**Kick-off: student microscope with phone holder**

Schools and parents ask for a first microscope whose pictures a child can share. We want a microscope for ages 8 and up that shows prepared slides at 40, 100 and 400 times, to the eye or to a phone. Plan for 50,000 a year. Factory cost: at most 9 euros without cells.

**Use**
- Slides of 75 x 26 mm, up to 1.2 mm thick, with or without a 0.17 mm cover slip. Each end is held with 0.5 to 2 N, so a fingertip can still shift the slide.
- The slide lies level. The child looks in at 35 to 55 degrees from upright.
- The eyepiece tube has the standard 23.2 mm fit.
- The gap between slide and objective opens at least 8 mm beyond focus, and the focus holds against a push of 1 N.
- A detail centred at 100 times is still in view at 400.
- Built-in light, with at least two brightness steps and three colours, for 100 hours on AA cells.

**Phone**
- Up to 200 g, with a camera bump of up to 3.5 mm.
- With the phone on, turned any way, the microscope stands on a 10 degree slope.

**Rough handling**
- A child turns the focus knob with 0.3 N m. Nothing may break, and at least 0.1 mm must remain between objective and slide or cover slip.
- A hand leans on the stage with 30 N.
- A phone is pressed on with 15 N.

**Limits**
- Height with phone: 260 mm. Space on the desk under base and arm: 125 x 155 mm.
- Mass with cells, without phone: 600 g.
- Dry rooms only; no sealing needed.
- Toy standards EN 71-1 and EN IEC 62115: the cells can be reached only with a tool, and fasteners must stay with their cover.

## Design

**What the brief comes down to**

Three cases set the structure. A 200 g phone hangs far in front of the base. A 0.3 N m twist reaches a fine focus drive. A 30 N hand presses on a stage held only at its rear.

**Decisions**

1. **Bend the light, not the instrument.** Tilting the whole microscope would tilt the slide. A straight upright tube of the same optical length would put the phone at 160.5 + 101.2 = 262 mm, over the limit, and the child would look straight down. So the objective stands upright and a mirror turns the beam into a tube leaning 47 degrees. A flat 14 x 24 mm front-surface mirror does this more cheaply than a prism.

2. **Single moulded lenses, for the price.** Nine euros rules out cemented glass objectives. Each objective is one acrylic lens, and the eyepiece is a 10x pair of equal acrylic lenses. The 40x lens is stopped down to 1 mm, because a single lens blurs at its edge. Its aperture is then 0.5 / 3.04 = 0.16, so 400 times shows little more detail than about 160 would.

3. **A leaning turret.** On a level turret the idle 40x barrel would stay 1.2 mm above slide height. With the axis leaning 20 degrees, its lowest edge swings up to 11 mm above it. At 400 times the field is only 14 / 40 = 0.35 mm wide, so 0.1 mm of play on a plain stud would show. A spring therefore seats the turret on a 90 degree cone, and three balls, 120 degrees apart, drop together into V notches.

4. **Move the stage, not the head.** A moving head would carry the phone, and pressing a phone on with 15 N puts 10 N downward on it. The focus brake holds about 6 N. So the head is fixed and the stage moves, 9.5 mm down and 0.6 mm up from focus.

5. **A drive that slips.** The pinion has 12 teeth of module 0.5. Fixed to the shaft, it would pass 0.3 N m / 3 mm = 100 N to the rack, over 100 MPa in an acetal tooth. Instead a nylon cone on the shaft drives the pinion's cup by friction and slips at 0.03 to 0.07 N m, so the rack sees at most 23 N. The same 20 N spring presses the cone's base on the left arm half. That brakes the stage: 20 N x 0.2 x 4.6 mm / 3 mm = 6 N.

6. **A guide without play.** The carrier runs with one edge in a V groove of the left arm half and its face on a flat of the right. A sprung 45 degree wedge pushes it into both, so moulding tolerances don't become wobble. The two springs push the arm halves apart with 20 + 9 = 29 N, so one cross screw sits at the ledge above the guide.

7. **Steel at the back, not a longer base.** About the front feet, the phone tips with 200 g x 76 mm = 15,300 g mm. A base grown forward to the 155 mm limit would gain 15 mm x about 590 g = 8,800 g mm. Two pieces of steel tube in the arm, 91 g and 57 g, give 17,000 g mm within the mass limit.

8. **One wheel for brightness and colour.** An electric dimmer would give no colours. A wheel under the stage has openings of 8 and 2 mm, a grey film and three dyed ones. The LED lights a frosted lens face, which serves all three objectives.

9. **Suction cups for the phone.** Sprung jaws need more parts and can press a phone's buttons. Six cups hold the back 4 mm off the plate, which clears the camera bump. The sleeve slips over the eyepiece, and a thumb screw clamps it against two ribs. A key on the eyepiece keeps it from turning.

**How it is made at 50,000 a year**

- *Housing, stage, carrier, turret and barrels:* moulded ABS, mostly with 2 mm walls. The arm is split down its middle, so bearings, guide and the bosses of the cross screws lie along the pull. Head and tube are sprayed matt black inside.
- *Pinion and gib:* moulded acetal. *Clutch cone:* moulded nylon. Both slide well and need no machining.
- *Lenses:* acrylic, moulded against polished inserts.
- *Focus shaft:* headed from wire, knurled and plated.
- *Slide clips:* stainless spring strip from a progressive die.
- *Counterweights:* sawn from stock tube and plated.
- *Springs:* coiled. *Colour and grey films:* die-cut. *Lamp board:* etched, with a bought LED and resistor, not drawn here, soldered on.

**Bought**

Tapping screws, washers, 3 mm balls, brass inserts, mirror, rocker switch, resettable fuse, wire, contacts, cells, feet, suction cups, thumb screw, stop screw, and the captive door screw with its retainer.

**Assembly**

1. Lay each lens in its barrel, bond its ring or stop over it, and bond the barrels into the turret, each centred on a target. Bond the tube into the head and the mirror on its plate. Screw the plate into the head and mount the turret.
2. Screw the carrier to the stage; add stop screw, gib, clips and filter wheel.
3. Lay drive, stage, head and counterweights in the left arm half. Close the right half, drive the screws and press on the knobs.
4. Screw the arm to the dome from inside. Fit lamp and switch, push the contacts into the bottom plate, bond the fuse beside the plus contact with silicone, solder it to the contact's tab and then solder the wires.
5. Close the base; fit cells, door and feet.
6. Slide in the eyepiece and lock it. Set the stop screw, 0.6 mm short of the ledge, with the 40x focused on a 1.2 mm slide; a thinner one would set it too high.
7. Fit the cups, slip on the holder and tighten its screw.

**Check against the brief**

- *40, 100, 400 times:* met by calculation: objectives of 4, 10 and 40 times an eyepiece of 250 / 25 = 10. Detail at 400 is limited as in 2; the buyer must be asked if it is enough.
- *Slide level, view at 35 to 55 degrees:* met, 47.
- *Slide size:* met, 75 x 26 x 1.2 mm.
- *0.5 to 2 N at each end:* about 1.3 N by calculation, if the slide bends the clip 1.9 mm. The model shows it just touching the slide; its free form must be drawn before tooling. To be tested.
- *23.2 mm fit:* met as drawn; straight ribs leave a 23.25 mm bore. That is tighter than ABS usually moulds, so the tool must be trimmed to a gauge.
- *Gap opens 8 mm beyond focus:* met, 9.5 mm.
- *Focus holds 1 N:* met by calculation, about 6 N.
- *Detail stays in view:* not shown. The turret should repeat to about 0.05 mm, but lens and barrel have 0.05 mm of play each, at both objectives. Together that is 0.25 mm, and half the field is 0.175 mm. The barrels must be centred on a target as they are bonded, then tested.
- *Three colours:* met. *Two brightness steps:* met by calculation at every power, with a clear 8 mm opening and one whose grey film passes a quarter of the light. Small openings alone would do it only at 400 times, where they narrow the light cone. At 40 and 100 times they shade the edge of the view but hardly dim its middle.
- *100 hours:* to be tested. At 16 mA a 2,500 mAh set gives about 156 hours, fading toward the end.
- *Phone of 200 g, 3.5 mm bump:* 4 mm of room, met. The grip is to be tested: cups need a smooth back, and a phone with its camera in a corner sits fully on only one row of three.
- *10 degree slope:* estimated 11 degrees with the phone at its worst angle and nearly 17 in its normal place; to be tested.
- *0.3 N m at the knob:* the clutch protects the teeth. Two hands twisting the knobs against each other bypass it and load the press fits; to be tested.
- *0.1 mm left at the objective:* met by estimate. The stop screw halts the stage 0.6 mm above focus, where 0.6 mm remains over a 1.2 mm slide and 0.43 mm over its cover slip. With a phone on and the knob turned hard, the latter falls to an estimated 0.25 mm; a stop at 0.8 mm would leave only 0.05 mm. Slides from 0.6 mm thick still come into focus.
- *30 N on the stage:* the brake slips and the carrier lands on its lower stop. About 15 MPa in the neck with the hand near the middle, but about 35 MPa with it at the front edge, too near the 40 MPa or so at which ABS yields. The neck needs deeper side walls; then to be tested.
- *15 N on the holder:* 15 N x 58 mm = 870 N mm at the eyepiece with no hand behind the plate, about 1.3 MPa in its tail; plate and clamp are to be tested.
- *Height:* met, 236 mm. The key on the eyepiece runs in a groove of the sleeve, so the holder goes on only one way. Turned half round, it would lift the phone to about 325 mm, and at a quarter turn a phone with its camera in a corner would already reach about 270 mm. *Desk space:* met, about 112 x 140 mm.
- *Mass:* estimated 536 g; to be weighed.
- *Standards:* the door needs a tool and its screw is captive; the rest is to be tested. A 0.1 A resettable fuse is soldered to the battery's plus contact, ahead of the first lead, and bonded to the bay beside it, so that its thin lead needn't carry it. On the lamp board it wouldn't protect the switch and its leads, and a short there could burn a child.
- *9 euros:* not costed; parts, tools and labour must be priced before release. The single lenses, the flat mirror and the friction drive serve it.

**Trade-offs and open points**

- There is no fine focus. One degree of knob moves the stage 0.05 mm, while the 40x has about 0.02 mm of depth, or 0.1 mm at the knob's rim. This stays open: if children of 8 can't set that, the drive needs a finer ratio.
- The shaft runs in plain bearings with 0.2 mm of play, and a fixture, not a shoulder, sets the clutch cone's place.
- Gates on the fitting faces of gib, spacer, lenses and battery door must be cut flush.

design.py (build123d, millimetres) builds the pieces and their assembly, and ends with product, the parts list, where each made piece names the folder of its shop programs. Its other words: bodies: what moves as one, the first standing still; joins: how the copies of a body hold; joints: a tree, each at 0 in the pose drawn; after: joints that move first; holds_by: the pair that keeps a setting, or hand, or load; loose: taken away before the rest moves; flexible: thin and springy; stops: copies that meet at the end of a range; couples: gears, screws, belts and cables; followers: pushed along until they touch; springs: their two ends; cables: drawn only; order: each copy with the way it comes from, and how far; show: about six seconds of the product at work; comes_out: pulls right out; prop: only held or worked on; carries: the load of its use; yearly: how many are made in a year; spec: the ratings, loads, sizes and flows of such a product. Part 1 of 2:

FILE: design.py
"""Student microscope, 40x to 400x, with LED lamp and phone holder."""
from functools import cache
from math import acos, cos, degrees, pi, radians, sin, sqrt, tan

from build123d import *

# Mouldings and tapping screws
wall, draft, play = 2, 1, 0.1
large_pilot, large_clear, large_recess = 2.35, 3.2, 6.2  # for ST2.9 screws
small_pilot, small_clear = 1.8, 2.4  # for ST2.2 screws

# Base
base_w, base_l, base_y, rim_z, dome_h, dome_fullness = 109, 122, 18.5, 1.5, 42, 2.2
switch_at, switch_turn, switch_hole, collar_d, collar_blend, rocker_throw = (-50.7, 42.5, 14.5), 22, 16, 24, 2, 26
plate_z, cup_h, cup_seat = 3, 4.6, 2.6
plate_screws = [(s * x, y) for s in (-1, 1) for x, y in ((27, -22), (28, 59))]
feet = [(s * x, y) for s in (-1, 1) for x, y in ((12, -32.5), (42.5, -2), (14, 68.5))]
bay_w, bay_l, bay_h, bay_y, cell_pitch, cell_z = 46, 56.5, 16.5, 16, 15, 9.1  # three IEC LR6 (AA) cells in series
door_w, door_l, door_t, door_slide, door_screw_x, tongue_w = 64, 60, 1.6, 3, 28.5, 14
door_screw_l, door_thread, door_neck, retainer = 12, 4, 2.2, (5.5, 2.4, 0.5)  # necked M3 screw, captive in the door
contact_w, contact_t, contact_groove, button_h, cell_l = 11, 0.5, 1, 1.2, 50.3

# Lamp
bezel_d, bezel_z, bezel_h, bezel_spigot, lamp_lens_d, lamp_lens_z = 22, 38.8, 6.2, 18.4, 15.4, 3.6
board_size, board_z, board_screws, board_pads = (38, 16, 1.6), 28.4, [(-15, 0), (15, 0)], [(-7, 5), (7, 5)]

# Arm
arm_w, arm_front, arm_foot, ledge_z, arm_edge, arm_draft = 36, 50, 10, 80.5, 2.5, 1.5
arm_sole = arm_foot + 0.4  # it stands on two flat pads
arm_back = [(84, arm_sole), (93.5, 35), (97, 66), (44, 153), (22, 156.5)]
arm_throat = [(22, 139.5), (41, 139.5), (58, 115), (66, ledge_z)]
head_screw, head_seat = (35.5, 149), 14
head_peg, peg_d, lug_w, lug_l, lug_flange = (55, 135.5), 4.8, 24.8, 27.5, 8
ledge_screw = (73, ledge_z - wall / 2)  # holds the halves shut against the brake and gib springs
cross_screws, cross_seat = [(77.5, 33.5), (78.5, 94), (62, 128), ledge_screw], 3.5
ballast_d, upper_ballast_d, ballast_bore, ballast_l = 24, 20, 10, 31  # counterweights to the phone
foot_screw_x, foot_screw_ys = 12.8, (56, 70)

# Focus
knob_y, knob_z, knob_x, knob_d, knob_end_d, knob_l, knob_flutes, knob_boss_d = 76, 60, 21.5, 34, 28, 19, 16, 30
shaft_d, shaft_l, shaft_chamfer, bearing_x, brake_x, brake_d = 3, 77, 0.3, 18, 10, 12
shaft_end_d, shaft_end_l = 2.5, 9  # knurled ends, thin enough to pass through cone, pinion and bearings
cone_angle, cone_l, cup_mouth, cup_floor = 25, 4.5, -8.4, -5  # slip clutch, 0.03 to 0.07 N m, too steep to wedge
module, teeth, shift, backlash, pinion_w, washer_t = 0.5, 12, 0.35, 0.12, 7.6, 0.5
carrier_y, carrier_t, carrier_top, carrier_h, vee_x, rack_w = 53.3, 3, 75.5, 42, 14.5, 6.8
rise, drop, stop_range, stop_y, stop_head = 0.6, 9.5, 1, 59.6, (5.5, 3)  # the stop screw sets the rise, 1 mm either way
shoe_x, shoe_z, shoe_l, shoe_w, shoe_t, shoe_land = 9.5, 58, 5.8, 8, 4, 0.8  # wedge gib
pitch_r, groove_l = module * teeth / 2, carrier_h + rise + stop_range + drop
groove_z = carrier_top + rise + stop_range - groove_l / 2
stop_z = ledge_z - wall - stop_head[0] / 2 * tan(radians(arm_draft)) - rise - stop_head[1]
brake_spring = (6, 0.8, bearing_x - pinion_w / 2 - washer_t)  # outside, wire and fitted length
gib_spring, gib_y = (3.9, 0.5, shoe_x - rack_w / 2), carrier_y + carrier_t + shoe_t / 2

# Stage
stage_d, stage_z, stage_h, stage_hole, neck_w, neck_h = 74, 80, 10, 10, 19, 22
neck_screws = [(-6.3, 71.3), (6.3, 71.3)]  # x, z
wheel_d, wheel_y, wheel_z, wheel_t, wheel_ribs, wheel_stud, notch_w, notch_h = 50, -13.5, -9.7, 2.4, 90, 5.4, 39, 3
apertures, filter_d, filter_t, filter_seat, wheel_track = (8, 2, 8, 8, 8, 8), 10, 0.5, 1.6, 21.5  # the last four hold films
slide_size, slide_at = (75, 26, 1.2), (1.5, 2.8)
clip_at, clip_w, clip_t, clip_bend_r, clip_tip_r, clip_slot = [(-19.3, 19.5), (19.3, 19.5)], 6, 0.3, 2.5, 1.5, (1.6, 4, 21.5)
clip_legs = [(4, 0), (14.5, -3), (7, -10), (4.5, 35)]  # length and slope, from the screw to the tip
clip_z = slide_size[2] - sum(length * sin(radians(slope)) for length, slope in clip_legs[:3]) - 0.15
ball_d, detent_ramp, detent_depth, detent_spring_l = 3, 30, 0.7, 4.1  # greased
ball_seat = 1  # each ball nests in its spring, which ends this far from the ball's centre
detent_bore, detent_spring = ball_d + play, (2.8, 0.3, detent_spring_l)
ball_out = ball_d / 2 / cos(radians(detent_ramp)) - detent_depth

# Head and turret
tube_lean, mirror_z, tube_root_d, tube_end_d, tube_l, spigot_d = 47, 160.5, 30.8, 27.8, 55, 26.4
turret_lean, rim_y, rim_height, head_d, head_top_d, head_top_y, head_top_z = 20, 11.7, 119.7, 58, 40.5, 13.5, 157
head_crown, head_edge = 250, 3
turret_d, turret_skirt, turret_flutes, flange_t = 61.5, 6.2, 24, 1.5
turret_stud, turret_cone, turret_hub, turret_track, head_posts, head_post_z = 6, 2.8, 5.4, 23, [(-14.5, 19), (14.5, 19)], 126
turret_spring, wide_washer, shim = (9, 0.8, 5), (12, 3.2, 1), (12, 6.1, washer_t)
stud_end, plate_seat_z, socket_depth = -turret_hub - washer_t - turret_spring[2], head_post_z - 1.8, 3.2
mirror_size = (14, 24, 1.1)
shoulder_z = rim_height - turret_d / 2 * sin(radians(turret_lean)) - turret_skirt * cos(radians(turret_lean)) + 0.9
barrel_d, barrel_grip_d, barrel_spigot, barrel_tips = 16.5, 17.2, 13, {4: 88, 10: 87.5, 40: 82.4}

# Optics and holder
index, lens_rim, lens_clear, pinhole = 1.49, 1.2, 4.6, 1
objective_lens_d, front_holes = {4: 7, 10: 7, 40: 4.6}, {4: 3, 10: 2, 40: 3.6}
eyepiece_fit, eyepiece_tail, eyepiece_d, eyepiece_top, field_stop = 23.2, 24, 29, 83, 45.5  # standard 23.2 mm eyepiece fit
eyepiece_draft, lock_z, lock_x = 0.7, 41, 13.7  # a screw locks the eyepiece in the tube
key_w, key_x = 3, -14.6  # a key on the eyepiece keeps the holder from turning
eye_lens_d, eye_lens_r, eye_lens_rim, eye_cap_d = 24.4, 19, 1.5, 28.2  # 10x Ramsden pair
sleeve_d, sleeve_from, holder_z, holder_t, holder_top_d, holder_oval, holder_oval_y = 34.6, 54, 86.8, 2.4, 36, (74, 124), -58
cups, cup_neck = [(x, y) for x in (-16, 16) for y in (-34, -58, -82)], 4
phone_size, phone_at, phone_turn = (69.5, 140, 8), (-2.5, -61.5, 93.2), -2.7
camera_hole, thumb_z, thumb_boss_x, thumb_l, thumb_insert = 13, 68, 21.2, 10, (5, 4, 5)  # an M4 thumb screw clamps the holder
specimen_z = stage_z + slide_size[2]
light_path = mirror_z - specimen_z + field_stop

TURRET = Pos(0, rim_y, rim_height) * Rot(turret_lean, 0, 0)
TUBE = Pos(0, 0, mirror_z) * Rot(tube_lean, 0, 0)
MIRROR = Pos(0, 0, mirror_z) * Rot(tube_lean / 2 - 90, 0, 0)
SWITCH = Pos(switch_at) * Rot(0, 0, -90 - switch_turn) * Rot(90 - draft, 0, 0)
FUSE = Pos(cell_pitch + 6, bay_y + bay_l / 2 - contact_t, plate_z + bay_h + 1.8)  # flat on the battery bay, beside the plus contact's tab
LOCK = Pos(0, 0, lock_z) * Rot(0, 90, 0)
THUMB = Pos(0, 0, thumb_z - holder_z) * Rot(0, 90, 0)
DETENTS = [Rot(0, 0, turn) * Pos(0, turret_track) for turn in (0, 120, 240)]
OBJECTIVES = {power: Rot(0, 0, turn) * TURRET.inverse() * Pos(0, 0, shoulder_z) for power, turn in ((10, 0), (4, -120), (40, 120))}


def post(d, z0, z1, at=(0, 0), taper=draft):
    """A round boss or cored hole, d across at z0, that narrows toward z1."""
    h, plane = abs(z1 - z0), Plane((*at, z0), z_dir=(0, 0, z1 - z0))
    return Solid.make_cone(d / 2, d / 2 - h * tan(radians(taper)), h, plane) if taper else Solid.make_cylinder(d / 2, h, plane)


def pad(w, l, z0, z1, at=(0, 0), taper=draft):
    """A rectangular pad or pocket, w by l at z0, that narrows toward z1."""
    with BuildPart() as part:
        with BuildSketch(Pos(*at, z0)):
            Rectangle(w, l)
        extrude(amount=abs(z1 - z0), dir=(0, 0, 1 if z1 > z0 else -1), taper=taper)
    return part.part


def spot(place, x, y, z):
    return (place * Pos(x, y, z)).position


def section(*points):
    """Half the section of a round piece, from radii and heights."""
    return Face(Wire.make_polygon([(r, 0, z) for r, z in points]))


def dome_body(inset):
    with BuildPart() as body:
        for angle in range(0, 89, 8):
            up, out = (f(radians(angle)) ** (2 / dome_fullness) for f in (sin, cos))
            out *= 1 - 0.02 * up
            with BuildSketch(Pos(0, base_y, rim_z + (dome_h - inset) * up)):
                Ellipse((base_w / 2 - inset) * out, (base_l / 2 - inset) * out)
        loft()
    return body.part


def collar(inset):
    r = collar_d / 2 - inset
    with BuildPart() as body:
        with BuildSketch(SWITCH * Pos(0, 0, -inset)):
            with BuildLine():
                arc = CenterArc((0, 0), r, 2, 176)
                Polyline(arc @ 1, (-r - 0.7, -20), (r + 0.7, -20), arc @ 0)
            make_face()
        extrude(amount=-22)
        if not inset:
            fillet(body.faces().sort_by(Axis(SWITCH))[-1].edges(), 1.2)
        split(bisect_by=Plane.XY.offset(rim_z))
    return body.part


def switch_cutout(z0, z1):
    """The round rocker's panel hole, with the notch for its key."""
    return SWITCH * (post(switch_hole, z0, z1, taper=0) + pad(2, 1.6, z0, z1, (0, switch_hole / 2), 0))


def make_dome():
    well = (0, arm_front + 25)
    with BuildPart() as room:
        add([dome_body(wall), collar(wall)])
        add(pad(arm_w + 2 * (wall + play), 50 + 2 * (wall + play), arm_foot - wall, 50, well, -0.6), mode=Mode.SUBTRACT)
        add(post(bezel_d + 2 * wall, bezel_z - wall, 50, taper=-draft), mode=Mode.SUBTRACT)
        add([post(5.8, plate_z + cup_h, 40, at, -0.6) for at in plate_screws], mode=Mode.SUBTRACT)
        add([post(5, board_z + board_size[2], 45, at, -draft) for at in board_screws], mode=Mode.SUBTRACT)
    with BuildPart() as dome:
        add(dome_body(0))
        add(collar(0))
        fillet(dome.edges(Select.NEW), collar_blend)
        add(room.part, mode=Mode.SUBTRACT)
        add(pad(arm_w + 2 * play, 50 + 2 * play, arm_foot, 50, well, -0.6), mode=Mode.SUBTRACT)
        add([post(bezel_d + 2 * play, bezel_z, 50, taper=-draft), post(bezel_spigot + play, bezel_z, 30, taper=0)], mode=Mode.SUBTRACT)
        add(switch_cutout(1, -wall - 1), mode=Mode.SUBTRACT)
        add([post(large_pilot, plate_z + cup_h, plate_z + cup_h + 12.5, at, 0.6) for at in plate_screws], mode=Mode.SUBTRACT)
        add([post(small_pilot, board_z, board_z + 9, at, 0.6) for at in board_screws], mode=Mode.SUBTRACT)
        add([post(large_clear, 5, arm_foot, (s * foot_screw_x, y), 0) for s in (-1, 1) for y in foot_screw_ys], mode=Mode.SUBTRACT)
    return dome.part


def tongue_window():
    return pad(9, tongue_w + 0.6, door_t - play, 5, (-door_w / 2 + 1.3, bay_y), 0)


def make_bottom_plate():
    insert_z = door_screw_l - door_thread
    with BuildPart() as plate:
        with BuildSketch(Pos(0, base_y)):
            Ellipse(base_w / 2 - wall - 0.5, base_l / 2 - wall - 0.5)
        extrude(amount=wall)
        add(pad(door_w + door_slide + 4, door_l + 4, wall, door_t + 1.9, (door_slide / 2, bay_y)))
        add(pad(bay_w + 3.6, bay_l + 3.6, bay_h + 1.8, wall, (0, bay_y), -0.6))
        add([post(10, wall, cup_h, at) for at in plate_screws])
        add([post(8, wall, door_screw_l, (door_screw_x, bay_y)), post(7, wall, insert_z + 1.5, (door_screw_x + door_slide, bay_y))])
        add(pad(door_w + door_slide + 2 * play, door_l + 2 * play, 0, door_t, (door_slide / 2, bay_y), 0), mode=Mode.SUBTRACT)
        add(pad(bay_w, bay_l, bay_h, 0, (0, bay_y), -0.6), mode=Mode.SUBTRACT)
        # Saddles for the cells, and at each end a bar with slots for the contacts
        add([pad(bay_w + 1, 1.4, bay_h, cell_z + 3, (0, bay_y + s * 13)) for s in (-1, 1)])
        with Locations([(k * cell_pitch, bay_y, cell_z) for k in (-1, 0, 1)]):
            Cylinder(7.3, 30, rotation=(90, 0, 0), mode=Mode.SUBTRACT)
        for s in (-1, 1):
            slot_y = bay_y + s * (bay_l - contact_groove) / 2
            add(pad(bay_w + 1, 2.6, bay_h, bay_h - 3, (0, bay_y + s * (bay_l / 2 - 0.9)), 0))
            add([pad(contact_w, contact_groove, bay_h - 3, bay_h, (s * cell_pitch, slot_y), 0), pad(3.4, contact_groove, bay_h, bay_h + 3, (s * cell_pitch, slot_y), 0),
                 pad(contact_w + cell_pitch, contact_groove, bay_h - 3, bay_h, (-s * cell_pitch / 2, slot_y), 0)], mode=Mode.SUBTRACT)
        add(tongue_window(), mode=Mode.SUBTRACT)
        for at in plate_screws:
            add([post(large_recess, 0, cup_seat, at, 0), post(large_clear, 0, cup_h, at, 0)], mode=Mode.SUBTRACT)
        # Seat of the insert, and under it room for the loosened screw and its retainer to slide with the door
        add(post(4, insert_z, door_screw_l, (door_screw_x, bay_y), 0), mode=Mode.SUBTRACT)
        for w, depth in ((3.6, insert_z), (retainer[0] + 0.4, door_t + retainer[2])):
            with BuildSketch(Pos(door_screw_x + door_slide / 2, bay_y)):
                SlotCenterToCenter(door_slide, w)
            extrude(amount=depth, taper=0.6, mode=Mode.SUBTRACT)
    return plate.part


def make_battery_door():
    with BuildPart() as door:
        with BuildSketch():
            RectangleRounded(door_w, door_l, 1)
            with Locations((door_screw_x, 0)):
                Circle(large_clear / 2, mode=Mode.SUBTRACT)
        extrude(amount=door_t)
        add([pad(1.2, 16, 0, -0.6, (x, 0), 15) for x in (14, 17, 20)])  # thumb ridges
        add(pad(4.8, tongue_w, door_t, door_t + 1.5, (-door_w / 2 - 0.2, 0), 0))
    return door.part


def make_contact(springs, buttons):
    """A barbed contact plate for AA cells: a conical spring takes a minus pole, a button a plus pole."""
    places, high = springs + buttons, bay_h - cell_z
    with BuildPart() as contact:
        add(pad(max(places) - min(places) + contact_w, 2 * high, 0, contact_t, taper=0))
        add([pad(2, 2, contact_t, contact_groove + 0.2, (x + s * 4, v * (high - 1.5)), 0) for x in places for s in (-1, 1) for v in (-1, 1)])
        add([post(6, contact_t, contact_t + button_h, (x, 0), 35) for x in buttons])
        for x in springs:
            reach = bay_l - cell_l - button_h - contact_t - 0.3  # as the cell presses it; 8 mm when free
            coil = Edge.make_helix(reach / 3, reach, 4, (x, 0, 0.25), angle=-22)
            add(Solid.sweep(Face(Wire.make_circle(0.3, Plane(coil @ 0, z_dir=coil % 0))), coil, is_frenet=True))
        if len(places) == 1:
            add(pad(3, 6, 0, contact_t, (0, high + 3), 0))
    return contact.part


def make_fuse():
    """Its leads are bent apart: one is soldered to the plus contact's tab, and the other takes the red wire."""
    with BuildPart() as fuse:
        add(pad(7.4, 7.4, 0, 3, (0, -3.7), 0))
        add([pad(5, 0.6, 1.2, 1.8, (s * 5, -0.3), 0) for s in (-1, 1)])
    return fuse.part


def make_switch():
    r = switch_hole / 2 - play
    with BuildPart() as switch:
        revolve(section((0, -13), (r, -13), (r, 0), (r + 1.6, 0), (r + 1.6, 0.7), (r + 0.8, 1.5), (r - 0.9, 1.5), (r - 0.9, -4), (0, -4)))
        add([pad(1.1, 3, -wall - 0.05, -wall - 3, (s * r, 0), 8) for s in (-1, 1)])
        add(pad(1.7, 1.4, 0, -wall, (0, r), 0))
        add([pad(3.7, 0.6, -13, -19, (0, s * 2.5), 0) for s in (-1, 1)])
    return switch.part


def make_rocker():
    with BuildPart() as rocker:
        Sphere(6.9)
        add(post(12.9, 2, 8, taper=2))
        with Locations((0, 0, 19.4)):
            Cylinder(16, 20, rotation=(0, 90, 0), mode=Mode.SUBTRACT)
        split(bisect_by=Plane.XY.offset(-2.6))
    return rocker.part


def make_bezel():
    r, bore = bezel_d / 2, lamp_lens_d / 2 + 1.5 * play
    with BuildPart() as bezel:
        with BuildSketch(Plane.XZ):
            with BuildLine():
                Polyline((7.3, bezel_h), (6.6, bezel_h), (6.6, lamp_lens_z + lens_rim), (bore, lamp_lens_z + lens_rim),
                         (bore + 0.1, -wall), (bezel_spigot / 2 - 0.03, -wall), (bezel_spigot / 2, 0), (r, 0), (r - 0.1, 2.4))
                RadiusArc((r - 0.1, 2.4), (7.3, bezel_h), -7)
            make_face()
        revolve()
    return bezel.part


def make_lens(d, rim, clear, radius):
    """A plano-convex lens with a flat rim to hold it by."""
    with BuildPart() as lens:
        with BuildSketch(Plane.XZ):
            with BuildLine():
                crown = (0, rim + radius - sqrt(radius**2 - clear**2 / 4))
                Polyline(crown, (0, 0), (d / 2, 0), (d / 2, rim), (clear / 2, rim))
                RadiusArc((clear / 2, rim), crown, -radius)
            make_face()
        revolve()
    return lens.part


def make_lamp_lens():
    """Its flat face is frosted, and is the light source for all three objectives."""
    return make_lens(lamp_lens_d, lens_rim, 13, 9.5)


def make_lamp_board():
    with BuildPart() as board:
        with BuildSketch():
            Rectangle(*board_size[:2])
            with Locations(board_screws):
                Circle(small_clear / 2, mode=Mode.SUBTRACT)
        extrude(amount=board_size[2])
    return board.part


def head_cone(inset):
    with BuildPart() as cone:
        with BuildSketch(TURRET):
            Circle(head_d / 2 - inset)
        with BuildSketch(Pos(0, head_top_y, head_top_z + 2)):
            Circle(head_top_d / 2 - inset)
        loft()
    return cone.part


@cache
def head_body(inset):
    with BuildPart() as body:
        add(head_cone(inset))
        with Locations((0, head_top_y, head_top_z - head_crown)):
            Sphere(head_crown - inset, rotation=(0, 90, 0), mode=Mode.INTERSECT)
        if not inset:
            fillet(body.faces().filter_by(GeomType.SPHERE).edges(), head_edge)
    return body.part


def arm_outline(inset):
    """The arm from the side: x is the product's y, and y its z."""
    with BuildSketch() as outline:
        with BuildLine():
            lower = ThreePointArc(*arm_back[:3])
            upper = TangentArc(*arm_back[2:4], tangent=lower % 1)
            TangentArc(*arm_back[3:], tangent=upper % 1)
            Polyline(arm_back[-1], *arm_throat[:2])
            ThreePointArc(*arm_throat[1:])
            Polyline(arm_throat[-1], (arm_front, ledge_z), (arm_front, arm_sole), arm_back[0])
        make_face()
        fillet([v for v in outline.vertices() if min((v.center() - Vector(p)).length for p in [*arm_back[2:4]]) > 1], 3.5)
        if inset:
            offset(amount=-inset)
    return outline.sketch


def arm_body(inset):
    """Half the arm, lying on its seam."""
    with BuildPart() as body:
        extrude(arm_outline(inset), amount=arm_w / 2 - inset, dir=(0, 0, 1), taper=arm_draft)
        fillet(body.faces().sort_by(Axis.Z)[-1].edges(), arm_edge - inset)
    return body.part


ARM = Location(Plane.YZ)


def arm_openings():
    """The slot for the stage, and the hole through which a key reaches the stop screw."""
    return [pad(6, groove_l + 2 * play, 0, neck_w / 2 + 0.3, (arm_front + 1, groove_z)),
            Pos(stop_y, ledge_z, 0) * Rot(90, 0, 0) * post(3.2, 0, wall + 0.5, taper=0)]


def guide(length, z, *points):
    """A length of the arm's guide, from points behind the carrier's face and beside the seam."""
    with BuildPart() as part:
        with BuildSketch(Plane.XZ.offset(-z)):
            Polygon([(carrier_y + y, x) for y, x in points], align=None)
        extrude(amount=length / 2, both=True)
    return part.part


def lug_boss():
    """Its coned end is drawn into the arm by the head screw, and leaves no play."""
    return Pos(head_screw) * Solid.revolve(section((0, 0), (3.5, 0), (3.3, lug_w / 2 - 1.4), (2.6, lug_w / 2), (0, lug_w / 2)), 360, Axis.Z)


def foot_pilots():
    return [Pos(y, arm_foot, foot_screw_x) * Rot(-90, 0, 0) * post(large_pilot, -1, 10.5, taper=0.6) for y in foot_screw_ys]

@cache
def arm_half():
    inner, knob = arm_w / 2 - wall, (knob_y, knob_z)
    with BuildPart() as arm:
        add([arm_body(0), post(knob_boss_d, arm_w / 2, knob_x - 0.5, knob, 3)])
        add([arm_body(wall), post(knob_boss_d - 2 * wall, inner - 1, knob_x - 0.5 - wall, knob, 3)], mode=Mode.SUBTRACT)
        # Shaft bearing with its brake face and spring pocket
        add(post(brake_d, knob_x - 1, brake_x, knob))
        add([post(6.8, brake_x, bearing_x, knob), post(shaft_d + 2 * play, 0, knob_x, knob, 0)], mode=Mode.SUBTRACT)
        # Rail for the carrier's groove
        add(pad(carrier_t + 2 * (wall + play), groove_l + 2 * wall, inner + 0.5, inner - 2.5, (carrier_y + carrier_t / 2, groove_z), 0) & arm_body(wall / 2))
        add(arm_openings(), mode=Mode.SUBTRACT)
        for z, w, deep in ((inner + 0.5, 1.6, 9), (0, 1.2, 3.6)):  # a gusset backs the ledge where the stop screw meets it
            with BuildSketch(Pos(stop_y + 4.4, ledge_z - 1 - deep / 2, z)):
                Rectangle(w, deep)
        loft()
        add(pad(7, 1.5, inner + 0.5, 0, (ledge_screw[0] - 5.5, ledge_screw[1]), 0.6) & arm_body(wall / 2))  # a rib ties the ledge to its screw boss
        # Pad and screw bosses in the foot
        add(pad(20, wall, foot_screw_x - 3.2, foot_screw_x + 2.8, (sum(foot_screw_ys) / 2, arm_foot + wall / 2), 0))
        for y in foot_screw_ys:
            add(pad(5.8, 11, inner + 0.5, foot_screw_x - 2.9, (y, arm_foot + 6.5)))
        add(foot_pilots(), mode=Mode.SUBTRACT)
        # Tapered sockets for the boss and the peg of the head's lug
        add([post(10.6, inner + 0.5, lug_w / 2 - 1.4, head_screw), post(peg_d + 3.2, inner + 0.5, 1.5, head_peg, 0.6)])
        add([lug_boss(), post(peg_d + play, 0, inner, head_peg, 0.6)], mode=Mode.SUBTRACT)
        add([post(large_recess + 0.3, arm_w / 2, head_seat, head_screw, 2), post(large_clear, 0, inner, head_screw, 0)], mode=Mode.SUBTRACT)
        add(post(large_recess + 1.7, arm_w / 2, arm_w / 2 - 1.2, head_screw, 40), mode=Mode.SUBTRACT)
        add(ARM.inverse() * head_cone(-play), mode=Mode.SUBTRACT)
    return arm.part


def make_right_arm():
    """The carrier's face runs greased on the flat front of its groove, and the gib on a 45 degree flank behind it."""
    inner, back = arm_w / 2 - wall, carrier_t + 2 * play
    flank = carrier_t + shoe_land + shoe_x + shoe_l
    run, middle = groove_l - carrier_h + shoe_w + 1, shoe_z + groove_z - carrier_top + carrier_h / 2
    with BuildPart() as arm:
        add(arm_half())
        add(guide(run + 3, middle, (back, inner + 0.5), (back + 3.6, inner + 0.5), (back + 3.6, inner - 2.8), (back, inner - 2.8)))
        add(guide(groove_l, groove_z, (0, 0), (0, inner), (back, inner), (back, 0)), mode=Mode.SUBTRACT)
        add(guide(run, middle, (flank - inner, 0), (flank - inner, inner), (flank - shoe_x, shoe_x), (flank - shoe_x, 0)), mode=Mode.SUBTRACT)
        for at in cross_screws:
            room = play if at in cross_screws[:2] else 4 * play  # two spigots locate the halves, and the others stand clear
            add(post(large_recess + 3.2, arm_w / 2 - 1, 0, at))
            add([post(large_recess + 0.4, arm_w / 2, cross_seat, at), post(large_clear, 0, cross_seat, at, 0), post(6 + room, 0, 1.5, at, 0)], mode=Mode.SUBTRACT)
    return arm.part


def make_left_arm():
    """The carrier's edge runs greased in its V groove."""
    with BuildPart() as arm:
        add(arm_half())
        add(guide(groove_l, groove_z, (-play, 0), (-play, vee_x - play), (carrier_t / 2, vee_x + carrier_t / 2), (carrier_t + play, vee_x - play), (carrier_t + play, 0)), mode=Mode.SUBTRACT)
        for at in cross_screws[:2]:  # ribs that centre the ballast
            add([pad(w, l, arm_w / 2 - 1, 10, at, 0.6) for w, l in ((ballast_bore - play, 1.2), (1.2, ballast_bore - play))])
        for at in cross_screws:
            add(post(6, -1.5, arm_w / 2 - 1, at, -0.6))
            add(post(large_pilot + 0.1, -1.5, arm_w / 2 - wall, at, 0.6), mode=Mode.SUBTRACT)
        mirror(about=Plane.XY, mode=Mode.REPLACE)
    return arm.part


def make_ballast():
    return make_ring(ballast_d, ballast_bore, ballast_l)


def make_upper_ballast():
    return make_ring(upper_ballast_d, ballast_bore, ballast_l)


def make_knob():
    slope, depth = degrees(acos(knob_l / sqrt(knob_l**2 + (knob_d - knob_end_d) ** 2 / 4))), shaft_l / 2 - knob_x
    with BuildPart() as knob:
        Cone(knob_d / 2, knob_end_d / 2, knob_l, align=(Align.CENTER, Align.CENTER, Align.MIN))
        fillet(knob.edges().sort_by(Axis.Z)[-1], 1.5)
        with PolarLocations(0, knob_flutes, 180 / knob_flutes):
            add(Pos(knob_d / 2 + 2, 0, 0) * Rot(0, -slope, 0) * post(5.8, 2, knob_l + 2, taper=0), mode=Mode.SUBTRACT)
        add(post(knob_d - 5.2, 0, knob_l - wall, taper=slope), mode=Mode.SUBTRACT)
        add(post(7.4, knob_l - wall, 0))
        add([pad(25, 1.2, knob_l - wall, knob_l - 8, taper=0.6), pad(1.2, 25, knob_l - wall, knob_l - 8, taper=0.6)])
        # A lead-in, then press fits on the shaft and on its knurled end
        add([post(shaft_d + 0.5, 0, 5), post(shaft_d - 0.03, 0, depth - shaft_end_l, taper=0), post(shaft_end_d - 0.03, 0, depth, taper=0)], mode=Mode.SUBTRACT)
    return knob.part


def shaft_profile():
    r, end = shaft_end_d / 2, shaft_l / 2
    half = [(shaft_d / 2, end - shaft_end_l - 0.5), (r, end - shaft_end_l), (r, end - shaft_chamfer), (r - shaft_chamfer, end), (0, end)]
    return [(x, -z) for x, z in half[::-1]] + half


def make_focus_shaft():
    with BuildPart() as shaft:
        revolve(section(*shaft_profile()))
    return shaft.part


def clutch_cone(length):
    return post(brake_d, -brake_x, length - brake_x, taper=cone_angle)


def make_clutch_cone():
    """Fast on the shaft: its base brakes on the left arm, and its flank drives the pinion."""
    with BuildPart() as cone:
        add(clutch_cone(cone_l))
        add(post(shaft_d - 0.06, -brake_x, 0, taper=0), mode=Mode.SUBTRACT)
    return cone.part


def make_pinion():
    """Free on the shaft; its cup slips on the cone when the stage meets a stop or a specimen."""
    base, root, tip = pitch_r * cos(radians(20)), pitch_r - (1.25 - shift) * module, pitch_r + (1 + shift) * module
    involute = lambda r: tan(acos(base / r)) - acos(base / r)
    half = (module * (pi / 2 + 2 * shift * tan(radians(20))) - backlash / 2) / (2 * pitch_r) + involute(pitch_r)
    flank = [(r * cos(half - involute(r)), r * sin(half - involute(r))) for r in (base + (tip - base) * k / 5 for k in range(6))]
    with BuildSketch() as tooth:
        with BuildLine():
            side = Spline(flank)
            Polyline(side @ 0, (root - 0.2, flank[0][1]), (root - 0.2, 0))
            Line(side @ 1, (flank[-1][0], 0))
            mirror(about=Plane.XZ)
        make_face()
    with BuildPart() as pinion:
        with BuildSketch():
            Circle(root)
            with PolarLocations(0, teeth):
                add(tooth.sketch)
        extrude(amount=pinion_w / 2, both=True)
        add(post(brake_d + 2, cup_mouth, -pinion_w / 2, taper=20))
        add([clutch_cone(brake_x + cup_floor), post(shaft_d + 2 * play, pinion_w / 2, cup_floor, taper=0)], mode=Mode.SUBTRACT)
    return pinion.part


def stop_pilot(reach):
    return Pos(0, 0, stop_y - carrier_y) * Rot(-90, 0, 0) * post(2.55, reach, 7, taper=0)


def make_carrier():
    """Lies on its front face: y is the product's z, from the pinion's height, and x points to the product's left."""
    line = knob_y - pitch_r - shift * module - carrier_y
    gap = lambda z: (pi * module / 2 + backlash / 2) / 2 + (z - line) * tan(radians(20))
    root, tip, edge = line - 1.25 * module, line + module, arm_w / 2 - wall - 2 * play
    with BuildPart() as carrier:
        with BuildSketch(Plane.XZ.offset(knob_z - carrier_top)):
            Polygon((-edge, 0), (vee_x, 0), (vee_x + 1.2, 1.2), (vee_x + 1.2, carrier_t - 1.2), (vee_x, carrier_t), (-edge, carrier_t), align=None)
        extrude(amount=carrier_h)
        # Hollow rack, with a boss on top for the stop screw
        add([pad(rack_w, 17.6, carrier_t, tip, (0, 3.8)), pad(rack_w, 3, carrier_t, stop_y - carrier_y + 3.3, (0, 11.9))])
        add([pad(rack_w - 3.2, 11.8, 0, root - 1.8, (0, 2.7)), stop_pilot(15)], mode=Mode.SUBTRACT)
        with BuildSketch(Plane.YZ):
            with Locations([(k * pi * module, 0) for k in range(-2, 9)]):
                Polygon((-gap(root), root), (gap(root), root), (gap(tip), tip), (-gap(tip), tip), align=None)
        extrude(amount=5, both=True, mode=Mode.SUBTRACT)
        # Channel for the gib
        add([pad(8, 1.4, carrier_t, carrier_t + 3, (0.7 - shoe_x, shoe_z - knob_z + s * (shoe_w / 2 + play + 0.7)), 0) for s in (-1, 1)])
        add([post(small_clear, 0, carrier_t, (x, z - knob_z), 0) for x, z in neck_screws], mode=Mode.SUBTRACT)
    return carrier.part


def make_gib():
    """A sprung wedge on the carrier's back: it presses the carrier into the left V groove and onto the right flat."""
    with BuildPart() as gib:
        with BuildSketch(Plane.XZ):
            Polygon((0, 0), (0, shoe_t), (shoe_t - shoe_land - shoe_l, shoe_t), (-shoe_l, shoe_land), (-shoe_l, 0), align=None)
        extrude(amount=shoe_w / 2, both=True)
        add(Pos(0, 0, shoe_t / 2) * Rot(0, 90, 0) * post(2.6, 0, 4, taper=2))
    return gib.part


def detent_notch():
    """A V notch for a ball that runs along x on the face z = 0."""
    half = detent_depth / tan(radians(detent_ramp))
    with BuildPart() as notch:
        with BuildSketch(Plane.XZ):
            Polygon((-half, 0), (0, -detent_depth), (half, 0), align=None)
        extrude(amount=ball_d / 2, both=True)
    return notch.part


wheel_ball = (wheel_track * cos(radians(30)), wheel_y + wheel_track * sin(radians(30)))
wheel_ball_z = wheel_z + wheel_t + ball_out


def neck_pilots():
    return [Pos(x, carrier_y, z - stage_z) * Rot(90, 0, 0) * post(small_pilot, 0, 8.5, taper=0.6) for x, z in neck_screws]


def make_stage():
    top, hub = carrier_top - stage_z, wheel_z + wheel_t + play
    with BuildPart() as stage:
        add(post(stage_d + 0.3, -stage_h, 0))
        fillet(stage.edges().sort_by(Axis.Z)[-1], 0.8)
        # Hollow neck with a gusset, screwed to the carrier
        add([pad(neck_w, 24, -stage_h, top, (0, 45)), pad(neck_w, 24, -stage_h, top - neck_h, (0, 45), 0.6)])
        add(pad(neck_w - 3.8, 13.5, top - neck_h, top - wall, (0, carrier_y - wall - 6.75), 0.6), mode=Mode.SUBTRACT)
        with BuildSketch(Plane.YZ):
            Polygon((30, -stage_h), (stage_d / 2 - wall + 0.2, -stage_h), (carrier_y - 3, top - neck_h), (30, top - neck_h), align=None)
        extrude(amount=neck_w, both=True, mode=Mode.SUBTRACT)
        split(bisect_by=Plane.XZ.offset(-carrier_y))
        add(post(stage_d - 2 * wall, -stage_h, -wall), mode=Mode.SUBTRACT)
        for x, z in neck_screws:
            add(pad(4.6, 9, top - wall, z - stage_z - 2.3, (x, carrier_y - 5.5)))
        add(neck_pilots(), mode=Mode.SUBTRACT)
        add([pad(notch_w, 14, -stage_h, notch_h - stage_h, (0, -stage_d / 2 + 5), 0), post(stage_hole, 0, -wall, taper=0)], mode=Mode.SUBTRACT)
        add(post(wheel_d + 2, -stage_h, notch_h - stage_h, (0, wheel_y), 0), mode=Mode.SUBTRACT)  # the notch clears the wheel's ribs
        for x in (-8.5, 8.5):  # ribs from the neck
            with BuildSketch(Pos(x, 7.5, -wall)):
                Rectangle(1.4, 56)
            with BuildSketch(Pos(x, 33.5, -stage_h)):
                Rectangle(1.2, 4)
            loft()
        # Stud and detent for the filter wheel, and opposite the ball a rest that keeps the wheel level
        add(pad(6, 1.4, -wall, hub, (-wheel_ball[0], 2 * wheel_y - wheel_ball[1])))
        add([post(7.6, -wall, hub, (0, wheel_y)), post(wheel_stud, hub, wheel_z - play, (0, wheel_y), 0), post(6.4, -wall, hub + 0.2, wheel_ball)])
        add(post(small_pilot, wheel_z - play, -wall, (0, wheel_y), 0.6), mode=Mode.SUBTRACT)
        add(post(detent_bore, hub, wheel_ball_z + ball_seat + detent_spring_l, wheel_ball, 0), mode=Mode.SUBTRACT)
        for at in clip_at:
            add([post(clip_w, 0, clip_z, at, 2), post(4.8, -wall, -5.5, at)])
            add(post(small_pilot, clip_z, -4.2, at, 0.6), mode=Mode.SUBTRACT)
    return stage.part


def make_clip():
    path = [Vector(clip_w / 2, 0), Vector(-clip_legs[0][0], 0)]
    for length, slope in clip_legs[1:]:
        path.append(path[-1] + Vector(-length, 0).rotate(Axis.Z, -slope))
    with BuildPart() as clip:
        with BuildSketch(Plane.YZ):
            with BuildLine():
                FilletPolyline([p + Vector(0, clip_t / 2) for p in path], radius=clip_bend_r + clip_t / 2)
            trace(line_width=clip_t)
        extrude(amount=clip_w / 2, both=True)
        with BuildSketch() as plan:
            Circle(clip_w / 2)
            Rectangle(clip_w, -path[-1].X, align=(Align.CENTER, Align.MAX))
            fillet(plan.vertices().group_by(Axis.Y)[0], clip_tip_r)
            Circle(small_clear / 2, mode=Mode.SUBTRACT)
            with Locations((0, -clip_slot[2])):
                SlotOverall(clip_slot[1], clip_slot[0], rotation=90, mode=Mode.SUBTRACT)
        extrude(amount=5, both=True, mode=Mode.INTERSECT)
    return clip.part


wheel_openings = [Rot(0, 0, k * 360 / len(apertures)) * Pos(0, -wheel_y) for k in range(len(apertures))]


def make_filter_wheel():
    with BuildPart() as wheel:
        with BuildSketch():
            Circle(wheel_d / 2)
            with PolarLocations(wheel_d / 2 + 0.1, wheel_ribs, 180 / wheel_ribs):
                Circle(0.6, mode=Mode.SUBTRACT)
            Circle(wheel_stud / 2 + play, mode=Mode.SUBTRACT)
        extrude(amount=wheel_t)
        with PolarLocations(0, len(apertures)):
            add(Pos(0, wheel_track, wheel_t) * detent_notch(), mode=Mode.SUBTRACT)
        add([place * post(d, 0, wheel_t, taper=0) for place, d in zip(wheel_openings, apertures)], mode=Mode.SUBTRACT)
        add([place * post(filter_d + 2 * play, wheel_t, filter_seat, taper=0) for place in wheel_openings[2:]], mode=Mode.SUBTRACT)
    return wheel.part


def make_filter():
    with BuildPart() as disc:
        with BuildSketch():
            Circle(filter_d / 2)
        extrude(amount=filter_t)
    return disc.part


def tube_spigot(d):
    return TUBE * post(d, 14, -28, taper=0.6)


def tube_bore():
    with BuildPart() as bore:
        add(post(eyepiece_fit + 0.75, tube_l, -26, taper=0.6))
        for turn in (60, 180, 300):  # ribs, whose straight crests take a standard 23.2 mm eyepiece
            for z, w in ((tube_l, 0.6), (tube_l - eyepiece_tail - 2, 1.2)):
                with BuildSketch(Rot(0, 0, turn) * Pos((eyepiece_fit + play / 2) / 2 + 0.5, 0, z)):
                    Rectangle(1, w)
            loft(mode=Mode.SUBTRACT)
    return bore.part


def lock_hole():
    return LOCK * (post(small_clear, eyepiece_fit / 2 - 0.5, lock_x, taper=0) + post(4.8, lock_x, 40, taper=0))


def make_tube():
    """Sits with a saddle on the head, and with a spigot in its wall."""
    with BuildPart() as tube:
        revolve(section((0, -40), (tube_root_d / 2, -40), (tube_end_d / 2, tube_l), (0, tube_l)))
        add(TUBE.inverse() * pad(60, 80, head_top_z - 6, 100, (0, head_top_y + 35), 0), mode=Mode.SUBTRACT)
        add(TUBE.inverse() * head_body(0), mode=Mode.SUBTRACT)
        add(TUBE.inverse() * (tube_spigot(spigot_d) - head_body(wall)))
        add([tube_bore(), lock_hole()], mode=Mode.SUBTRACT)
    return tube.part


def make_head():
    with BuildPart() as lug:  # an I beam that fills the arm's end; the arm halves close on its boss and peg
        extrude(arm_outline(wall + 2 * play), amount=lug_flange, dir=(0, 0, 1), taper=arm_draft)
        extrude(Pos(0, 0, lug_flange) * arm_outline(2 * wall - 0.2), amount=lug_flange - 1.3, dir=(0, 0, -1), taper=draft, mode=Mode.SUBTRACT)
        add(post(2 * lug_l, 0, lug_flange, head_screw), mode=Mode.INTERSECT)
        split(bisect_by=Plane.YZ.offset(head_screw[0] - 4.5))
        add([lug_boss(), post(peg_d, 0, 6.5, head_peg, 0.6), pad(4, 1.6, 0, lug_flange, (head_screw[0] - 2, head_screw[1] + 3.2))])
        mirror(about=Plane.XY)
    with BuildPart() as head:
        add(head_body(0))
        # Pointer over the working objective
        add(post(5.8, 119, 112.5, (0, -13.3), 12))
        add(ARM * lug.part)
        # Between the arm's cheeks the top runs on flush
        add([ARM * half & head_cone(play) for half in (arm_body(0), arm_body(0).mirror(Plane.XY))])
        add([head_body(wall), tube_spigot(spigot_d + play)], mode=Mode.SUBTRACT)
        add([ARM * post(large_pilot, s * lug_w / 2, s * 3, head_screw, 0.6) for s in (-1, 1)], mode=Mode.SUBTRACT)
        for at in head_posts:
            add(post(4.8, head_post_z, head_top_z - 1.5, at, -0.6))
            add(post(small_pilot, head_post_z, head_post_z + 12, at, 0.6), mode=Mode.SUBTRACT)
    return head.part


plate_pad_z = spot(TURRET.inverse(), *head_posts[0], (head_post_z + plate_seat_z) / 2).Z
plate_pads = [tuple(spot(TURRET.inverse(), *at, (head_post_z + plate_seat_z) / 2))[:2] for at in head_posts]


def make_turret_plate():
    seat = TURRET.inverse() * MIRROR * Pos(0, 0, mirror_size[2])
    foot, top = (seat * Pos(0, s * mirror_size[1] / 2) for s in (1, -1))
    foot, top = foot.position, top.position
    with BuildPart() as pads:  # their faces lie square to the head's upright screws
        add([post(11.4, 0, 10, (x, y - 0.8)) for x, y in plate_pads])
        split(bisect_by=Plane(TURRET.inverse() * Pos(0, 0, head_post_z)), keep=Keep.BOTTOM)
    with BuildPart() as recesses:
        add([post(7.8, -flange_t, 10, (x, y - 0.8)) for x, y in plate_pads])
        split(bisect_by=Plane(TURRET.inverse() * Pos(0, 0, plate_seat_z)), keep=Keep.BOTTOM)
        add([post(3.1, 0, 10, at, 0) for at in plate_pads])
    with BuildPart() as plate:
        revolve(section((0, stud_end), (turret_stud / 2 - 0.08, stud_end), (turret_stud / 2, -flange_t - turret_cone), (turret_stud / 2 + turret_cone, -flange_t),
                        (head_d / 2 + 0.3, -flange_t), (head_d / 2 + 0.3, 0), (head_d / 2 - wall - play, 0), (head_d / 2 - wall - 0.8, 0.8), (0, 0.8)))
        add(post(large_pilot, stud_end, 1, taper=0.6), mode=Mode.SUBTRACT)
        add(pads.part)
        # Mirror post, with a ledge under the mirror and two ribs behind it
        add(pad(mirror_size[0] + 0.5, 2.8, foot.Z, 0, (0, foot.Y + 0.1), -0.6))
        for end, w in ((foot, 0.5), (top, 0)):
            with BuildSketch(Pos(0, end.Y + 0.75, end.Z)):
                Rectangle(mirror_size[0] + w, 1.5)
        loft()
        for x in (-4.5, 4.5):
            with BuildSketch(Pos(x, foot.Y + 5)):
                Rectangle(2, 10)
            with BuildSketch(Pos(x, foot.Y + 0.5, foot.Z + 8)):
                Rectangle(1.2, 1)
            loft()
        add(post(11, -flange_t, 1, (0, -rim_y / cos(radians(turret_lean))), 0), mode=Mode.SUBTRACT)
        add([place * Pos(0, 0, -flange_t) * Rot(180, 0, 0) * detent_notch() for place in DETENTS], mode=Mode.SUBTRACT)
        add(recesses.part, mode=Mode.SUBTRACT)
    return plate.part


def objective_socket():
    return post(barrel_grip_d + 0.2, 0, -1.5, taper=-turret_lean - 3) + post(barrel_spigot + play, 0, socket_depth, taper=0)


turret_ball_z = -flange_t - ball_out


def make_turret():
    """Its spring seats it on the plate's greased cone, and three balls click it home without tilting it."""
    r, top, bore = turret_d / 2, -flange_t - play, turret_stud / 2 + 2 * play
    seat = [(bore, -flange_t - turret_cone + 2 * play), (turret_stud / 2 + turret_cone - 2 * play, top - play)]
    cone = lambda radius, inside=0: -turret_skirt - (r - radius) * tan(radians(turret_lean)) + inside / cos(radians(turret_lean))
    with BuildPart() as turret:
        revolve(section(*seat, (7.8, top - play), (8, cone(8, 3)), (r - 3.3, cone(r - 3.3, 3)), (r - 3.2, top), (r, top), (r - 0.15, cone(r)),
                        (7.5, cone(7.5)), (6.4, cone(7.5)), (6.3, -turret_hub), (bore, -turret_hub)))
        with PolarLocations(r + 1.7, turret_flutes, 180 / turret_flutes):
            add(post(5.6, top, -10, taper=-draft), mode=Mode.SUBTRACT)
        with Locations(DETENTS):
            add(post(6.4, top - 0.2, cone(turret_track, 1.8), taper=-draft))
            add([post(detent_bore, top, turret_ball_z - 1, taper=0), post(detent_bore, turret_ball_z - 1, turret_ball_z - ball_seat - detent_spring_l, taper=0.6)], mode=Mode.SUBTRACT)
        add([place * objective_socket() for place in OBJECTIVES.values()], mode=Mode.SUBTRACT)
    return turret.part


def lens_curve(power):
    """Clear diameter and radius of an objective's lens."""
    radius = (index - 1) * light_path * power / (power + 1) ** 2
    return min(lens_clear, 1.55 * radius), radius


def lens_seat(power):
    """Height of an objective's lens over its shoulder; all three focus on the same plane."""
    clear, radius = lens_curve(power)
    thickness = lens_rim + radius - sqrt(radius**2 - clear**2 / 4)
    aberration = 1.2 / power  # the outer rays focus nearer
    return specimen_z + light_path / (power + 1) - thickness / index - aberration - shoulder_z


def make_objective_lens(power):
    return make_lens(objective_lens_d[power], lens_rim, *lens_curve(power))

def make_barrel(power):
    """At 4x and 10x the hole in front of the lens is the aperture stop."""
    tip, seat, r, spigot = barrel_tips[power] - shoulder_z, lens_seat(power), barrel_d / 2, barrel_spigot / 2
    web, nose = seat + 2 * lens_rim, 4.5 if power > 10 else 0.8
    with BuildPart() as barrel:
        revolve(section((0, tip), (r - 0.2 - nose, tip), (r - 0.2, tip + nose), (r, -6.5), (barrel_grip_d / 2 - 0.1, -6.5), (barrel_grip_d / 2, 0), (spigot, 0),
                        (spigot, 2.4), (0, 2.4)))
        with PolarLocations(barrel_grip_d / 2 + 0.2, 24, 7.5):
            add(post(1.1, 0, -7, taper=-draft), mode=Mode.SUBTRACT)
        if web > 2.4:
            add(post(10.4, 2.4, web))
        else:
            add(post(10.6, 2.4, web), mode=Mode.SUBTRACT)
        if seat - tip > 2:
            add(post(10, seat - 1.2, tip, taper=-2), mode=Mode.SUBTRACT)
        add([post(objective_lens_d[power] + play, seat, web, taper=0), post(front_holes[power], tip, seat, taper=0)], mode=Mode.SUBTRACT)
    return barrel.part


def make_lens_ring():
    return make_ring(objective_lens_d[10], lens_clear + 2 * play, lens_rim)


def make_aperture_stop():
    """Holds the 40x lens, and lets only its middle form the image."""
    r, bore, top = objective_lens_d[40] / 2, lens_curve(40)[0] / 2 + play, lens_rim + 0.9
    with BuildPart() as stop:
        revolve(section((bore, 0), (r, 0), (r, top), (pinhole / 2, top), (pinhole / 2, lens_rim), (bore, lens_rim)))
    return stop.part


def make_ring(d, bore, length):
    with BuildPart() as ring:
        with BuildSketch():
            Circle(d / 2)
            Circle(bore / 2, mode=Mode.SUBTRACT)
        extrude(amount=length)
    return ring.part


def make_insert(d, thread, length):
    return make_ring(d, thread, length).transformed(offset=(0, 0, -length))


def make_spring(outer, wire, length):
    return make_ring(outer, outer - 2 * wire, length)  # the room that the fitted coil takes


eye_length = eyepiece_top - tube_l
spacer_l = eye_length - 2 * (wall + eye_lens_rim)


def eyepiece_r(z):
    return eyepiece_d / 2 - (z - tube_l) * tan(radians(eyepiece_draft))


def lock_pilot(reach):
    return Pos(0, 0, -tube_l) * LOCK * post(small_pilot, reach, 7, taper=0)


def make_eyepiece():
    """Stands on its shoulder at the tube's end; the web in its tail is the field stop."""
    r, fit, bore, stop, top = eyepiece_d / 2, eyepiece_fit / 2, eye_lens_d / 2 + play, field_stop - tube_l, eye_length - wall
    with BuildPart() as barrel:
        revolve(section((fit - 0.5, -eyepiece_tail), (fit, 1 - eyepiece_tail), (fit, 0), (r, 0), (eyepiece_r(tube_l + top), top), (bore + 0.25, top), (bore, wall), (fit - wall, wall),
                        (fit - wall - 0.15, stop + 0.6), (7, stop + 0.6), (7, stop - 0.6), (fit - wall - 0.15, stop - 0.6), (fit - wall + 0.1, -eyepiece_tail)))
        add(pad(3.6, 4.8, stop, lock_z - tube_l - 2.6, (fit - 2.6, 0)))
        add(pad(key_w, key_w, 0, top - 1, (key_x, 0), eyepiece_draft))
        add(lock_pilot(fit), mode=Mode.SUBTRACT)
    return barrel.part


def make_eye_lens():
    return make_lens(eye_lens_d, eye_lens_rim, 16, eye_lens_r)


def make_spacer():
    r = eye_lens_d / 2
    with BuildPart() as spacer:
        revolve(section((r - 1.8, 0), (r - 0.1, 0), (r + 0.1, spacer_l), (r - 1.6, spacer_l)))
    return spacer.part


def make_eye_cap():
    r = eye_cap_d / 2
    with BuildPart() as cap:
        revolve(section((6, 0), (r, 0), (r, wall - 0.6), (r - 0.6, wall), (7, wall), (6, 1)))
    return cap.part


def holder_bore():
    return post(eyepiece_d + play, 0, sleeve_from - holder_z, taper=-eyepiece_draft)


def make_holder():
    """The plate's underside is z = 0. The cups stand 4 mm over its top, which leaves room for a phone's camera island."""
    mouth = sleeve_from - holder_z
    with BuildPart() as holder:
        with BuildSketch() as outline:
            Circle(holder_top_d / 2)
            with Locations((0, holder_oval_y)):
                Ellipse(holder_oval[0] / 2, holder_oval[1] / 2)
            fillet(outline.vertices().filter_by(lambda v: abs(v.Y) < 15 and abs(v.X) < holder_top_d / 2 - 1e-3), 30)
        extrude(amount=holder_t)
        fillet(holder.edges().group_by(Axis.Z)[-1], 0.8)
        add(post(sleeve_d, 0, mouth, taper=0.6))
        add(pad(4, 7, 0, mouth, (key_x - 1.4, 0), 0.6))  # backs the groove for the eyepiece's key
        for x in (-6, 6):  # ribs
            with BuildSketch(Pos(x, -57)):
                Rectangle(1.6, 86)
            with BuildSketch(Pos(x, -17, -9)):
                Rectangle(1.2, 5)
            loft()
        # The thumb screw presses the eyepiece on two ribs
        add(THUMB * post(10, eyepiece_d / 2, thumb_boss_x))
        add(holder_bore(), mode=Mode.SUBTRACT)
        add(pad(key_w + 4 * play, key_w + 4 * play, mouth, eyepiece_top - holder_z, (key_x, 0), eyepiece_draft), mode=Mode.SUBTRACT)
        add([THUMB * post(thumb_insert[0], thumb_boss_x, thumb_boss_x - thumb_insert[2], taper=0), THUMB * post(4.4, 10, thumb_boss_x, taper=0)], mode=Mode.SUBTRACT)
        with PolarLocations(eyepiece_d / 2, 2, 120, 240):
            add(pad(2, 3, 0, tube_l - holder_z, taper=0.6))
        add(post(eyepiece_d, tube_l - holder_z, 0, taper=eyepiece_draft), mode=Mode.SUBTRACT)
        with PolarLocations(eye_cap_d / 2 - 1, 3, 90):  # these rest on the eyepiece and set the camera at its exit pupil
            add(pad(4, 1.4, 0, eyepiece_top - holder_z))
        add([post(camera_hole, holder_t, 0)] + [post(cup_neck, 0, holder_t, at, 0) for at in cups], mode=Mode.SUBTRACT)
    return holder.part


def make_suction_cup():
    """Pressed flat against the phone, with its mushroom head behind the plate."""
    lip, r = phone_at[2] - holder_z, cup_neck / 2
    with BuildPart() as cup:
        revolve(section((0, -2), (r - 0.4, -2), (r + 0.7, -0.5), (r + 0.7, 0), (r, 0), (r, holder_t), (3.5, holder_t), (4, lip - 1.6), (9, lip - 0.5), (9, lip), (7, lip), (0, lip - 0.7)))
    return cup.part


def make_phone():
    w, l, t = phone_size
    with BuildPart() as phone:
        with BuildSketch():
            RectangleRounded(w, l, 10.5)
        extrude(amount=t)
        fillet(phone.edges().filter_by(Plane.XY), 2)
        with BuildSketch(Plane.XY.offset(t)):
            RectangleRounded(w - 5, l - 5, 7.5)
        extrude(amount=-0.2, mode=Mode.SUBTRACT)
        with BuildSketch(Plane.YZ.offset(-w / 2)):
            with Locations((31, t / 2), (17, t / 2)):
                SlotOverall(11, 2.4)
        extrude(amount=-0.5)
    return phone.part


def make_slide():
    with BuildPart() as slide:
        with BuildSketch():
            RectangleRounded(*slide_size[:2], 1.5)
        extrude(amount=slide_size[2])
        add(pad(13, 13, slide_size[2], slide_size[2] - 0.2, taper=0), mode=Mode.SUBTRACT)
    return slide.part


def make_screw(d, length):
    """A cross-recessed pan-head tapping screw."""
    with BuildPart() as screw:
        revolve(section((0, -length), (0.1 * d, -length), (d / 2, 0.8 * d - length), (d / 2, 0), (0.95 * d, 0), (0.95 * d, 0.48 * d), (0.62 * d, 0.83 * d), (0, 0.83 * d)))
        add([pad(w * d, l * d, 0.83 * d, 0.4 * d, taper=8) for w, l in ((1, 0.25), (0.25, 1))], mode=Mode.SUBTRACT)
    return screw.part


def make_door_screw():
    """Its thread is driven through the retainer once, which then closes round the neck."""
    neck = door_thread - door_screw_l
    with BuildPart() as screw:
        revolve(section((0, -door_screw_l), (1.15, -door_screw_l), (1.5, 0.35 - door_screw_l), (1.5, neck), (door_neck / 2, neck), (door_neck / 2, 0), (2.8, 0), (2.8, 1.1), (1.8, 2.1), (0, 2.1)))
        add([pad(w, l, 2.1, 0.9, taper=8) for w, l in ((2.9, 0.7), (0.7, 2.9))], mode=Mode.SUBTRACT)
    return screw.part


def make_stop_screw():
    with BuildPart() as screw:
        add([post(3, 0, -8, taper=0), post(stop_head[0], 0, stop_head[1], taper=0)])
        with BuildSketch(Plane.XY.offset(stop_head[1])):
            RegularPolygon(1.25, 6, major_radius=False)
        extrude(amount=-1.6, mode=Mode.SUBTRACT)
    return screw.part


def make_thumb_screw():
    with BuildPart() as screw:
        revolve(section((0, -thumb_l), (1.5, -thumb_l), (2, 0.5 - thumb_l), (2, 0), (6, 0), (6, 4), (0, 4)))
        with PolarLocations(6.2, 18):
            add(post(1.4, 0, 4, taper=0), mode=Mode.SUBTRACT)
    return screw.part


def make_cell():
    with BuildPart() as cell:
        add([post(14.3, 0, cell_l - 1.2, taper=0), post(5.1, 0, cell_l, taper=0)])
    return cell.part


if __name__ == "__main__":
    PLATE, STAGE, DOWN = Pos(0, 0, plate_z), Pos(0, 0, stage_z), Rot(180, 0, 0)
    SHAFT = Pos(0, knob_y, knob_z) * Rot(0, 90, 0)
    CARRIER = Pos(0, carrier_y, knob_z) * Rot(0, 0, 180) * Rot(90, 0, 0)
    WHEEL = STAGE * Pos(0, wheel_y, wheel_z)
    EYEPIECE, HOLDER = TUBE * Pos(0, 0, tube_l), TUBE * Pos(0, 0, holder_z)
    FRONT, REAR = (PLATE * Pos(0, bay_y + s * bay_l / 2, cell_z) * Rot(0, 0, 90 - 90 * s) * Rot(90, 0, 0) for s in (-1, 1))
    MINUS_POLE = Pos(0, 0, bay_l - cell_l - button_h - contact_t)
    LENSES = {power: TURRET * place * Pos(0, 0, lens_seat(power)) for power, place in OBJECTIVES.items()}
    large, small, long_small = make_screw(2.9, 9.5), make_screw(2.2, 6.5), make_screw(2.2, 9.5)
    knob, clip, disc, ring, eye_lens, cup = make_knob(), make_clip(), make_filter(), make_lens_ring(), make_eye_lens(), make_suction_cup()
    cell, bridge, foot = make_cell(), make_contact([-cell_pitch / 2], [cell_pitch / 2]), post(10, 0, -3, taper=15)
    ball, spring, washer, wide = Sphere(ball_d / 2), make_spring(*detent_spring), make_ring(7, 3.2, washer_t), make_ring(*wide_washer)
    assembly = Compound(children=[
        Pos() * make_dome(),  # Dome-1
        PLATE * make_bottom_plate(),  # Bottom plate-1
        PLATE * Pos(0, bay_y) * make_battery_door(),  # Battery door-1
        *[PLATE * Pos(at) * foot for at in feet],  # Foot
        *[PLATE * Pos(*at, cup_seat) * DOWN * large for at in plate_screws],  # Base screw
        PLATE * Pos(door_screw_x, bay_y) * DOWN * make_door_screw(),  # Door screw-1
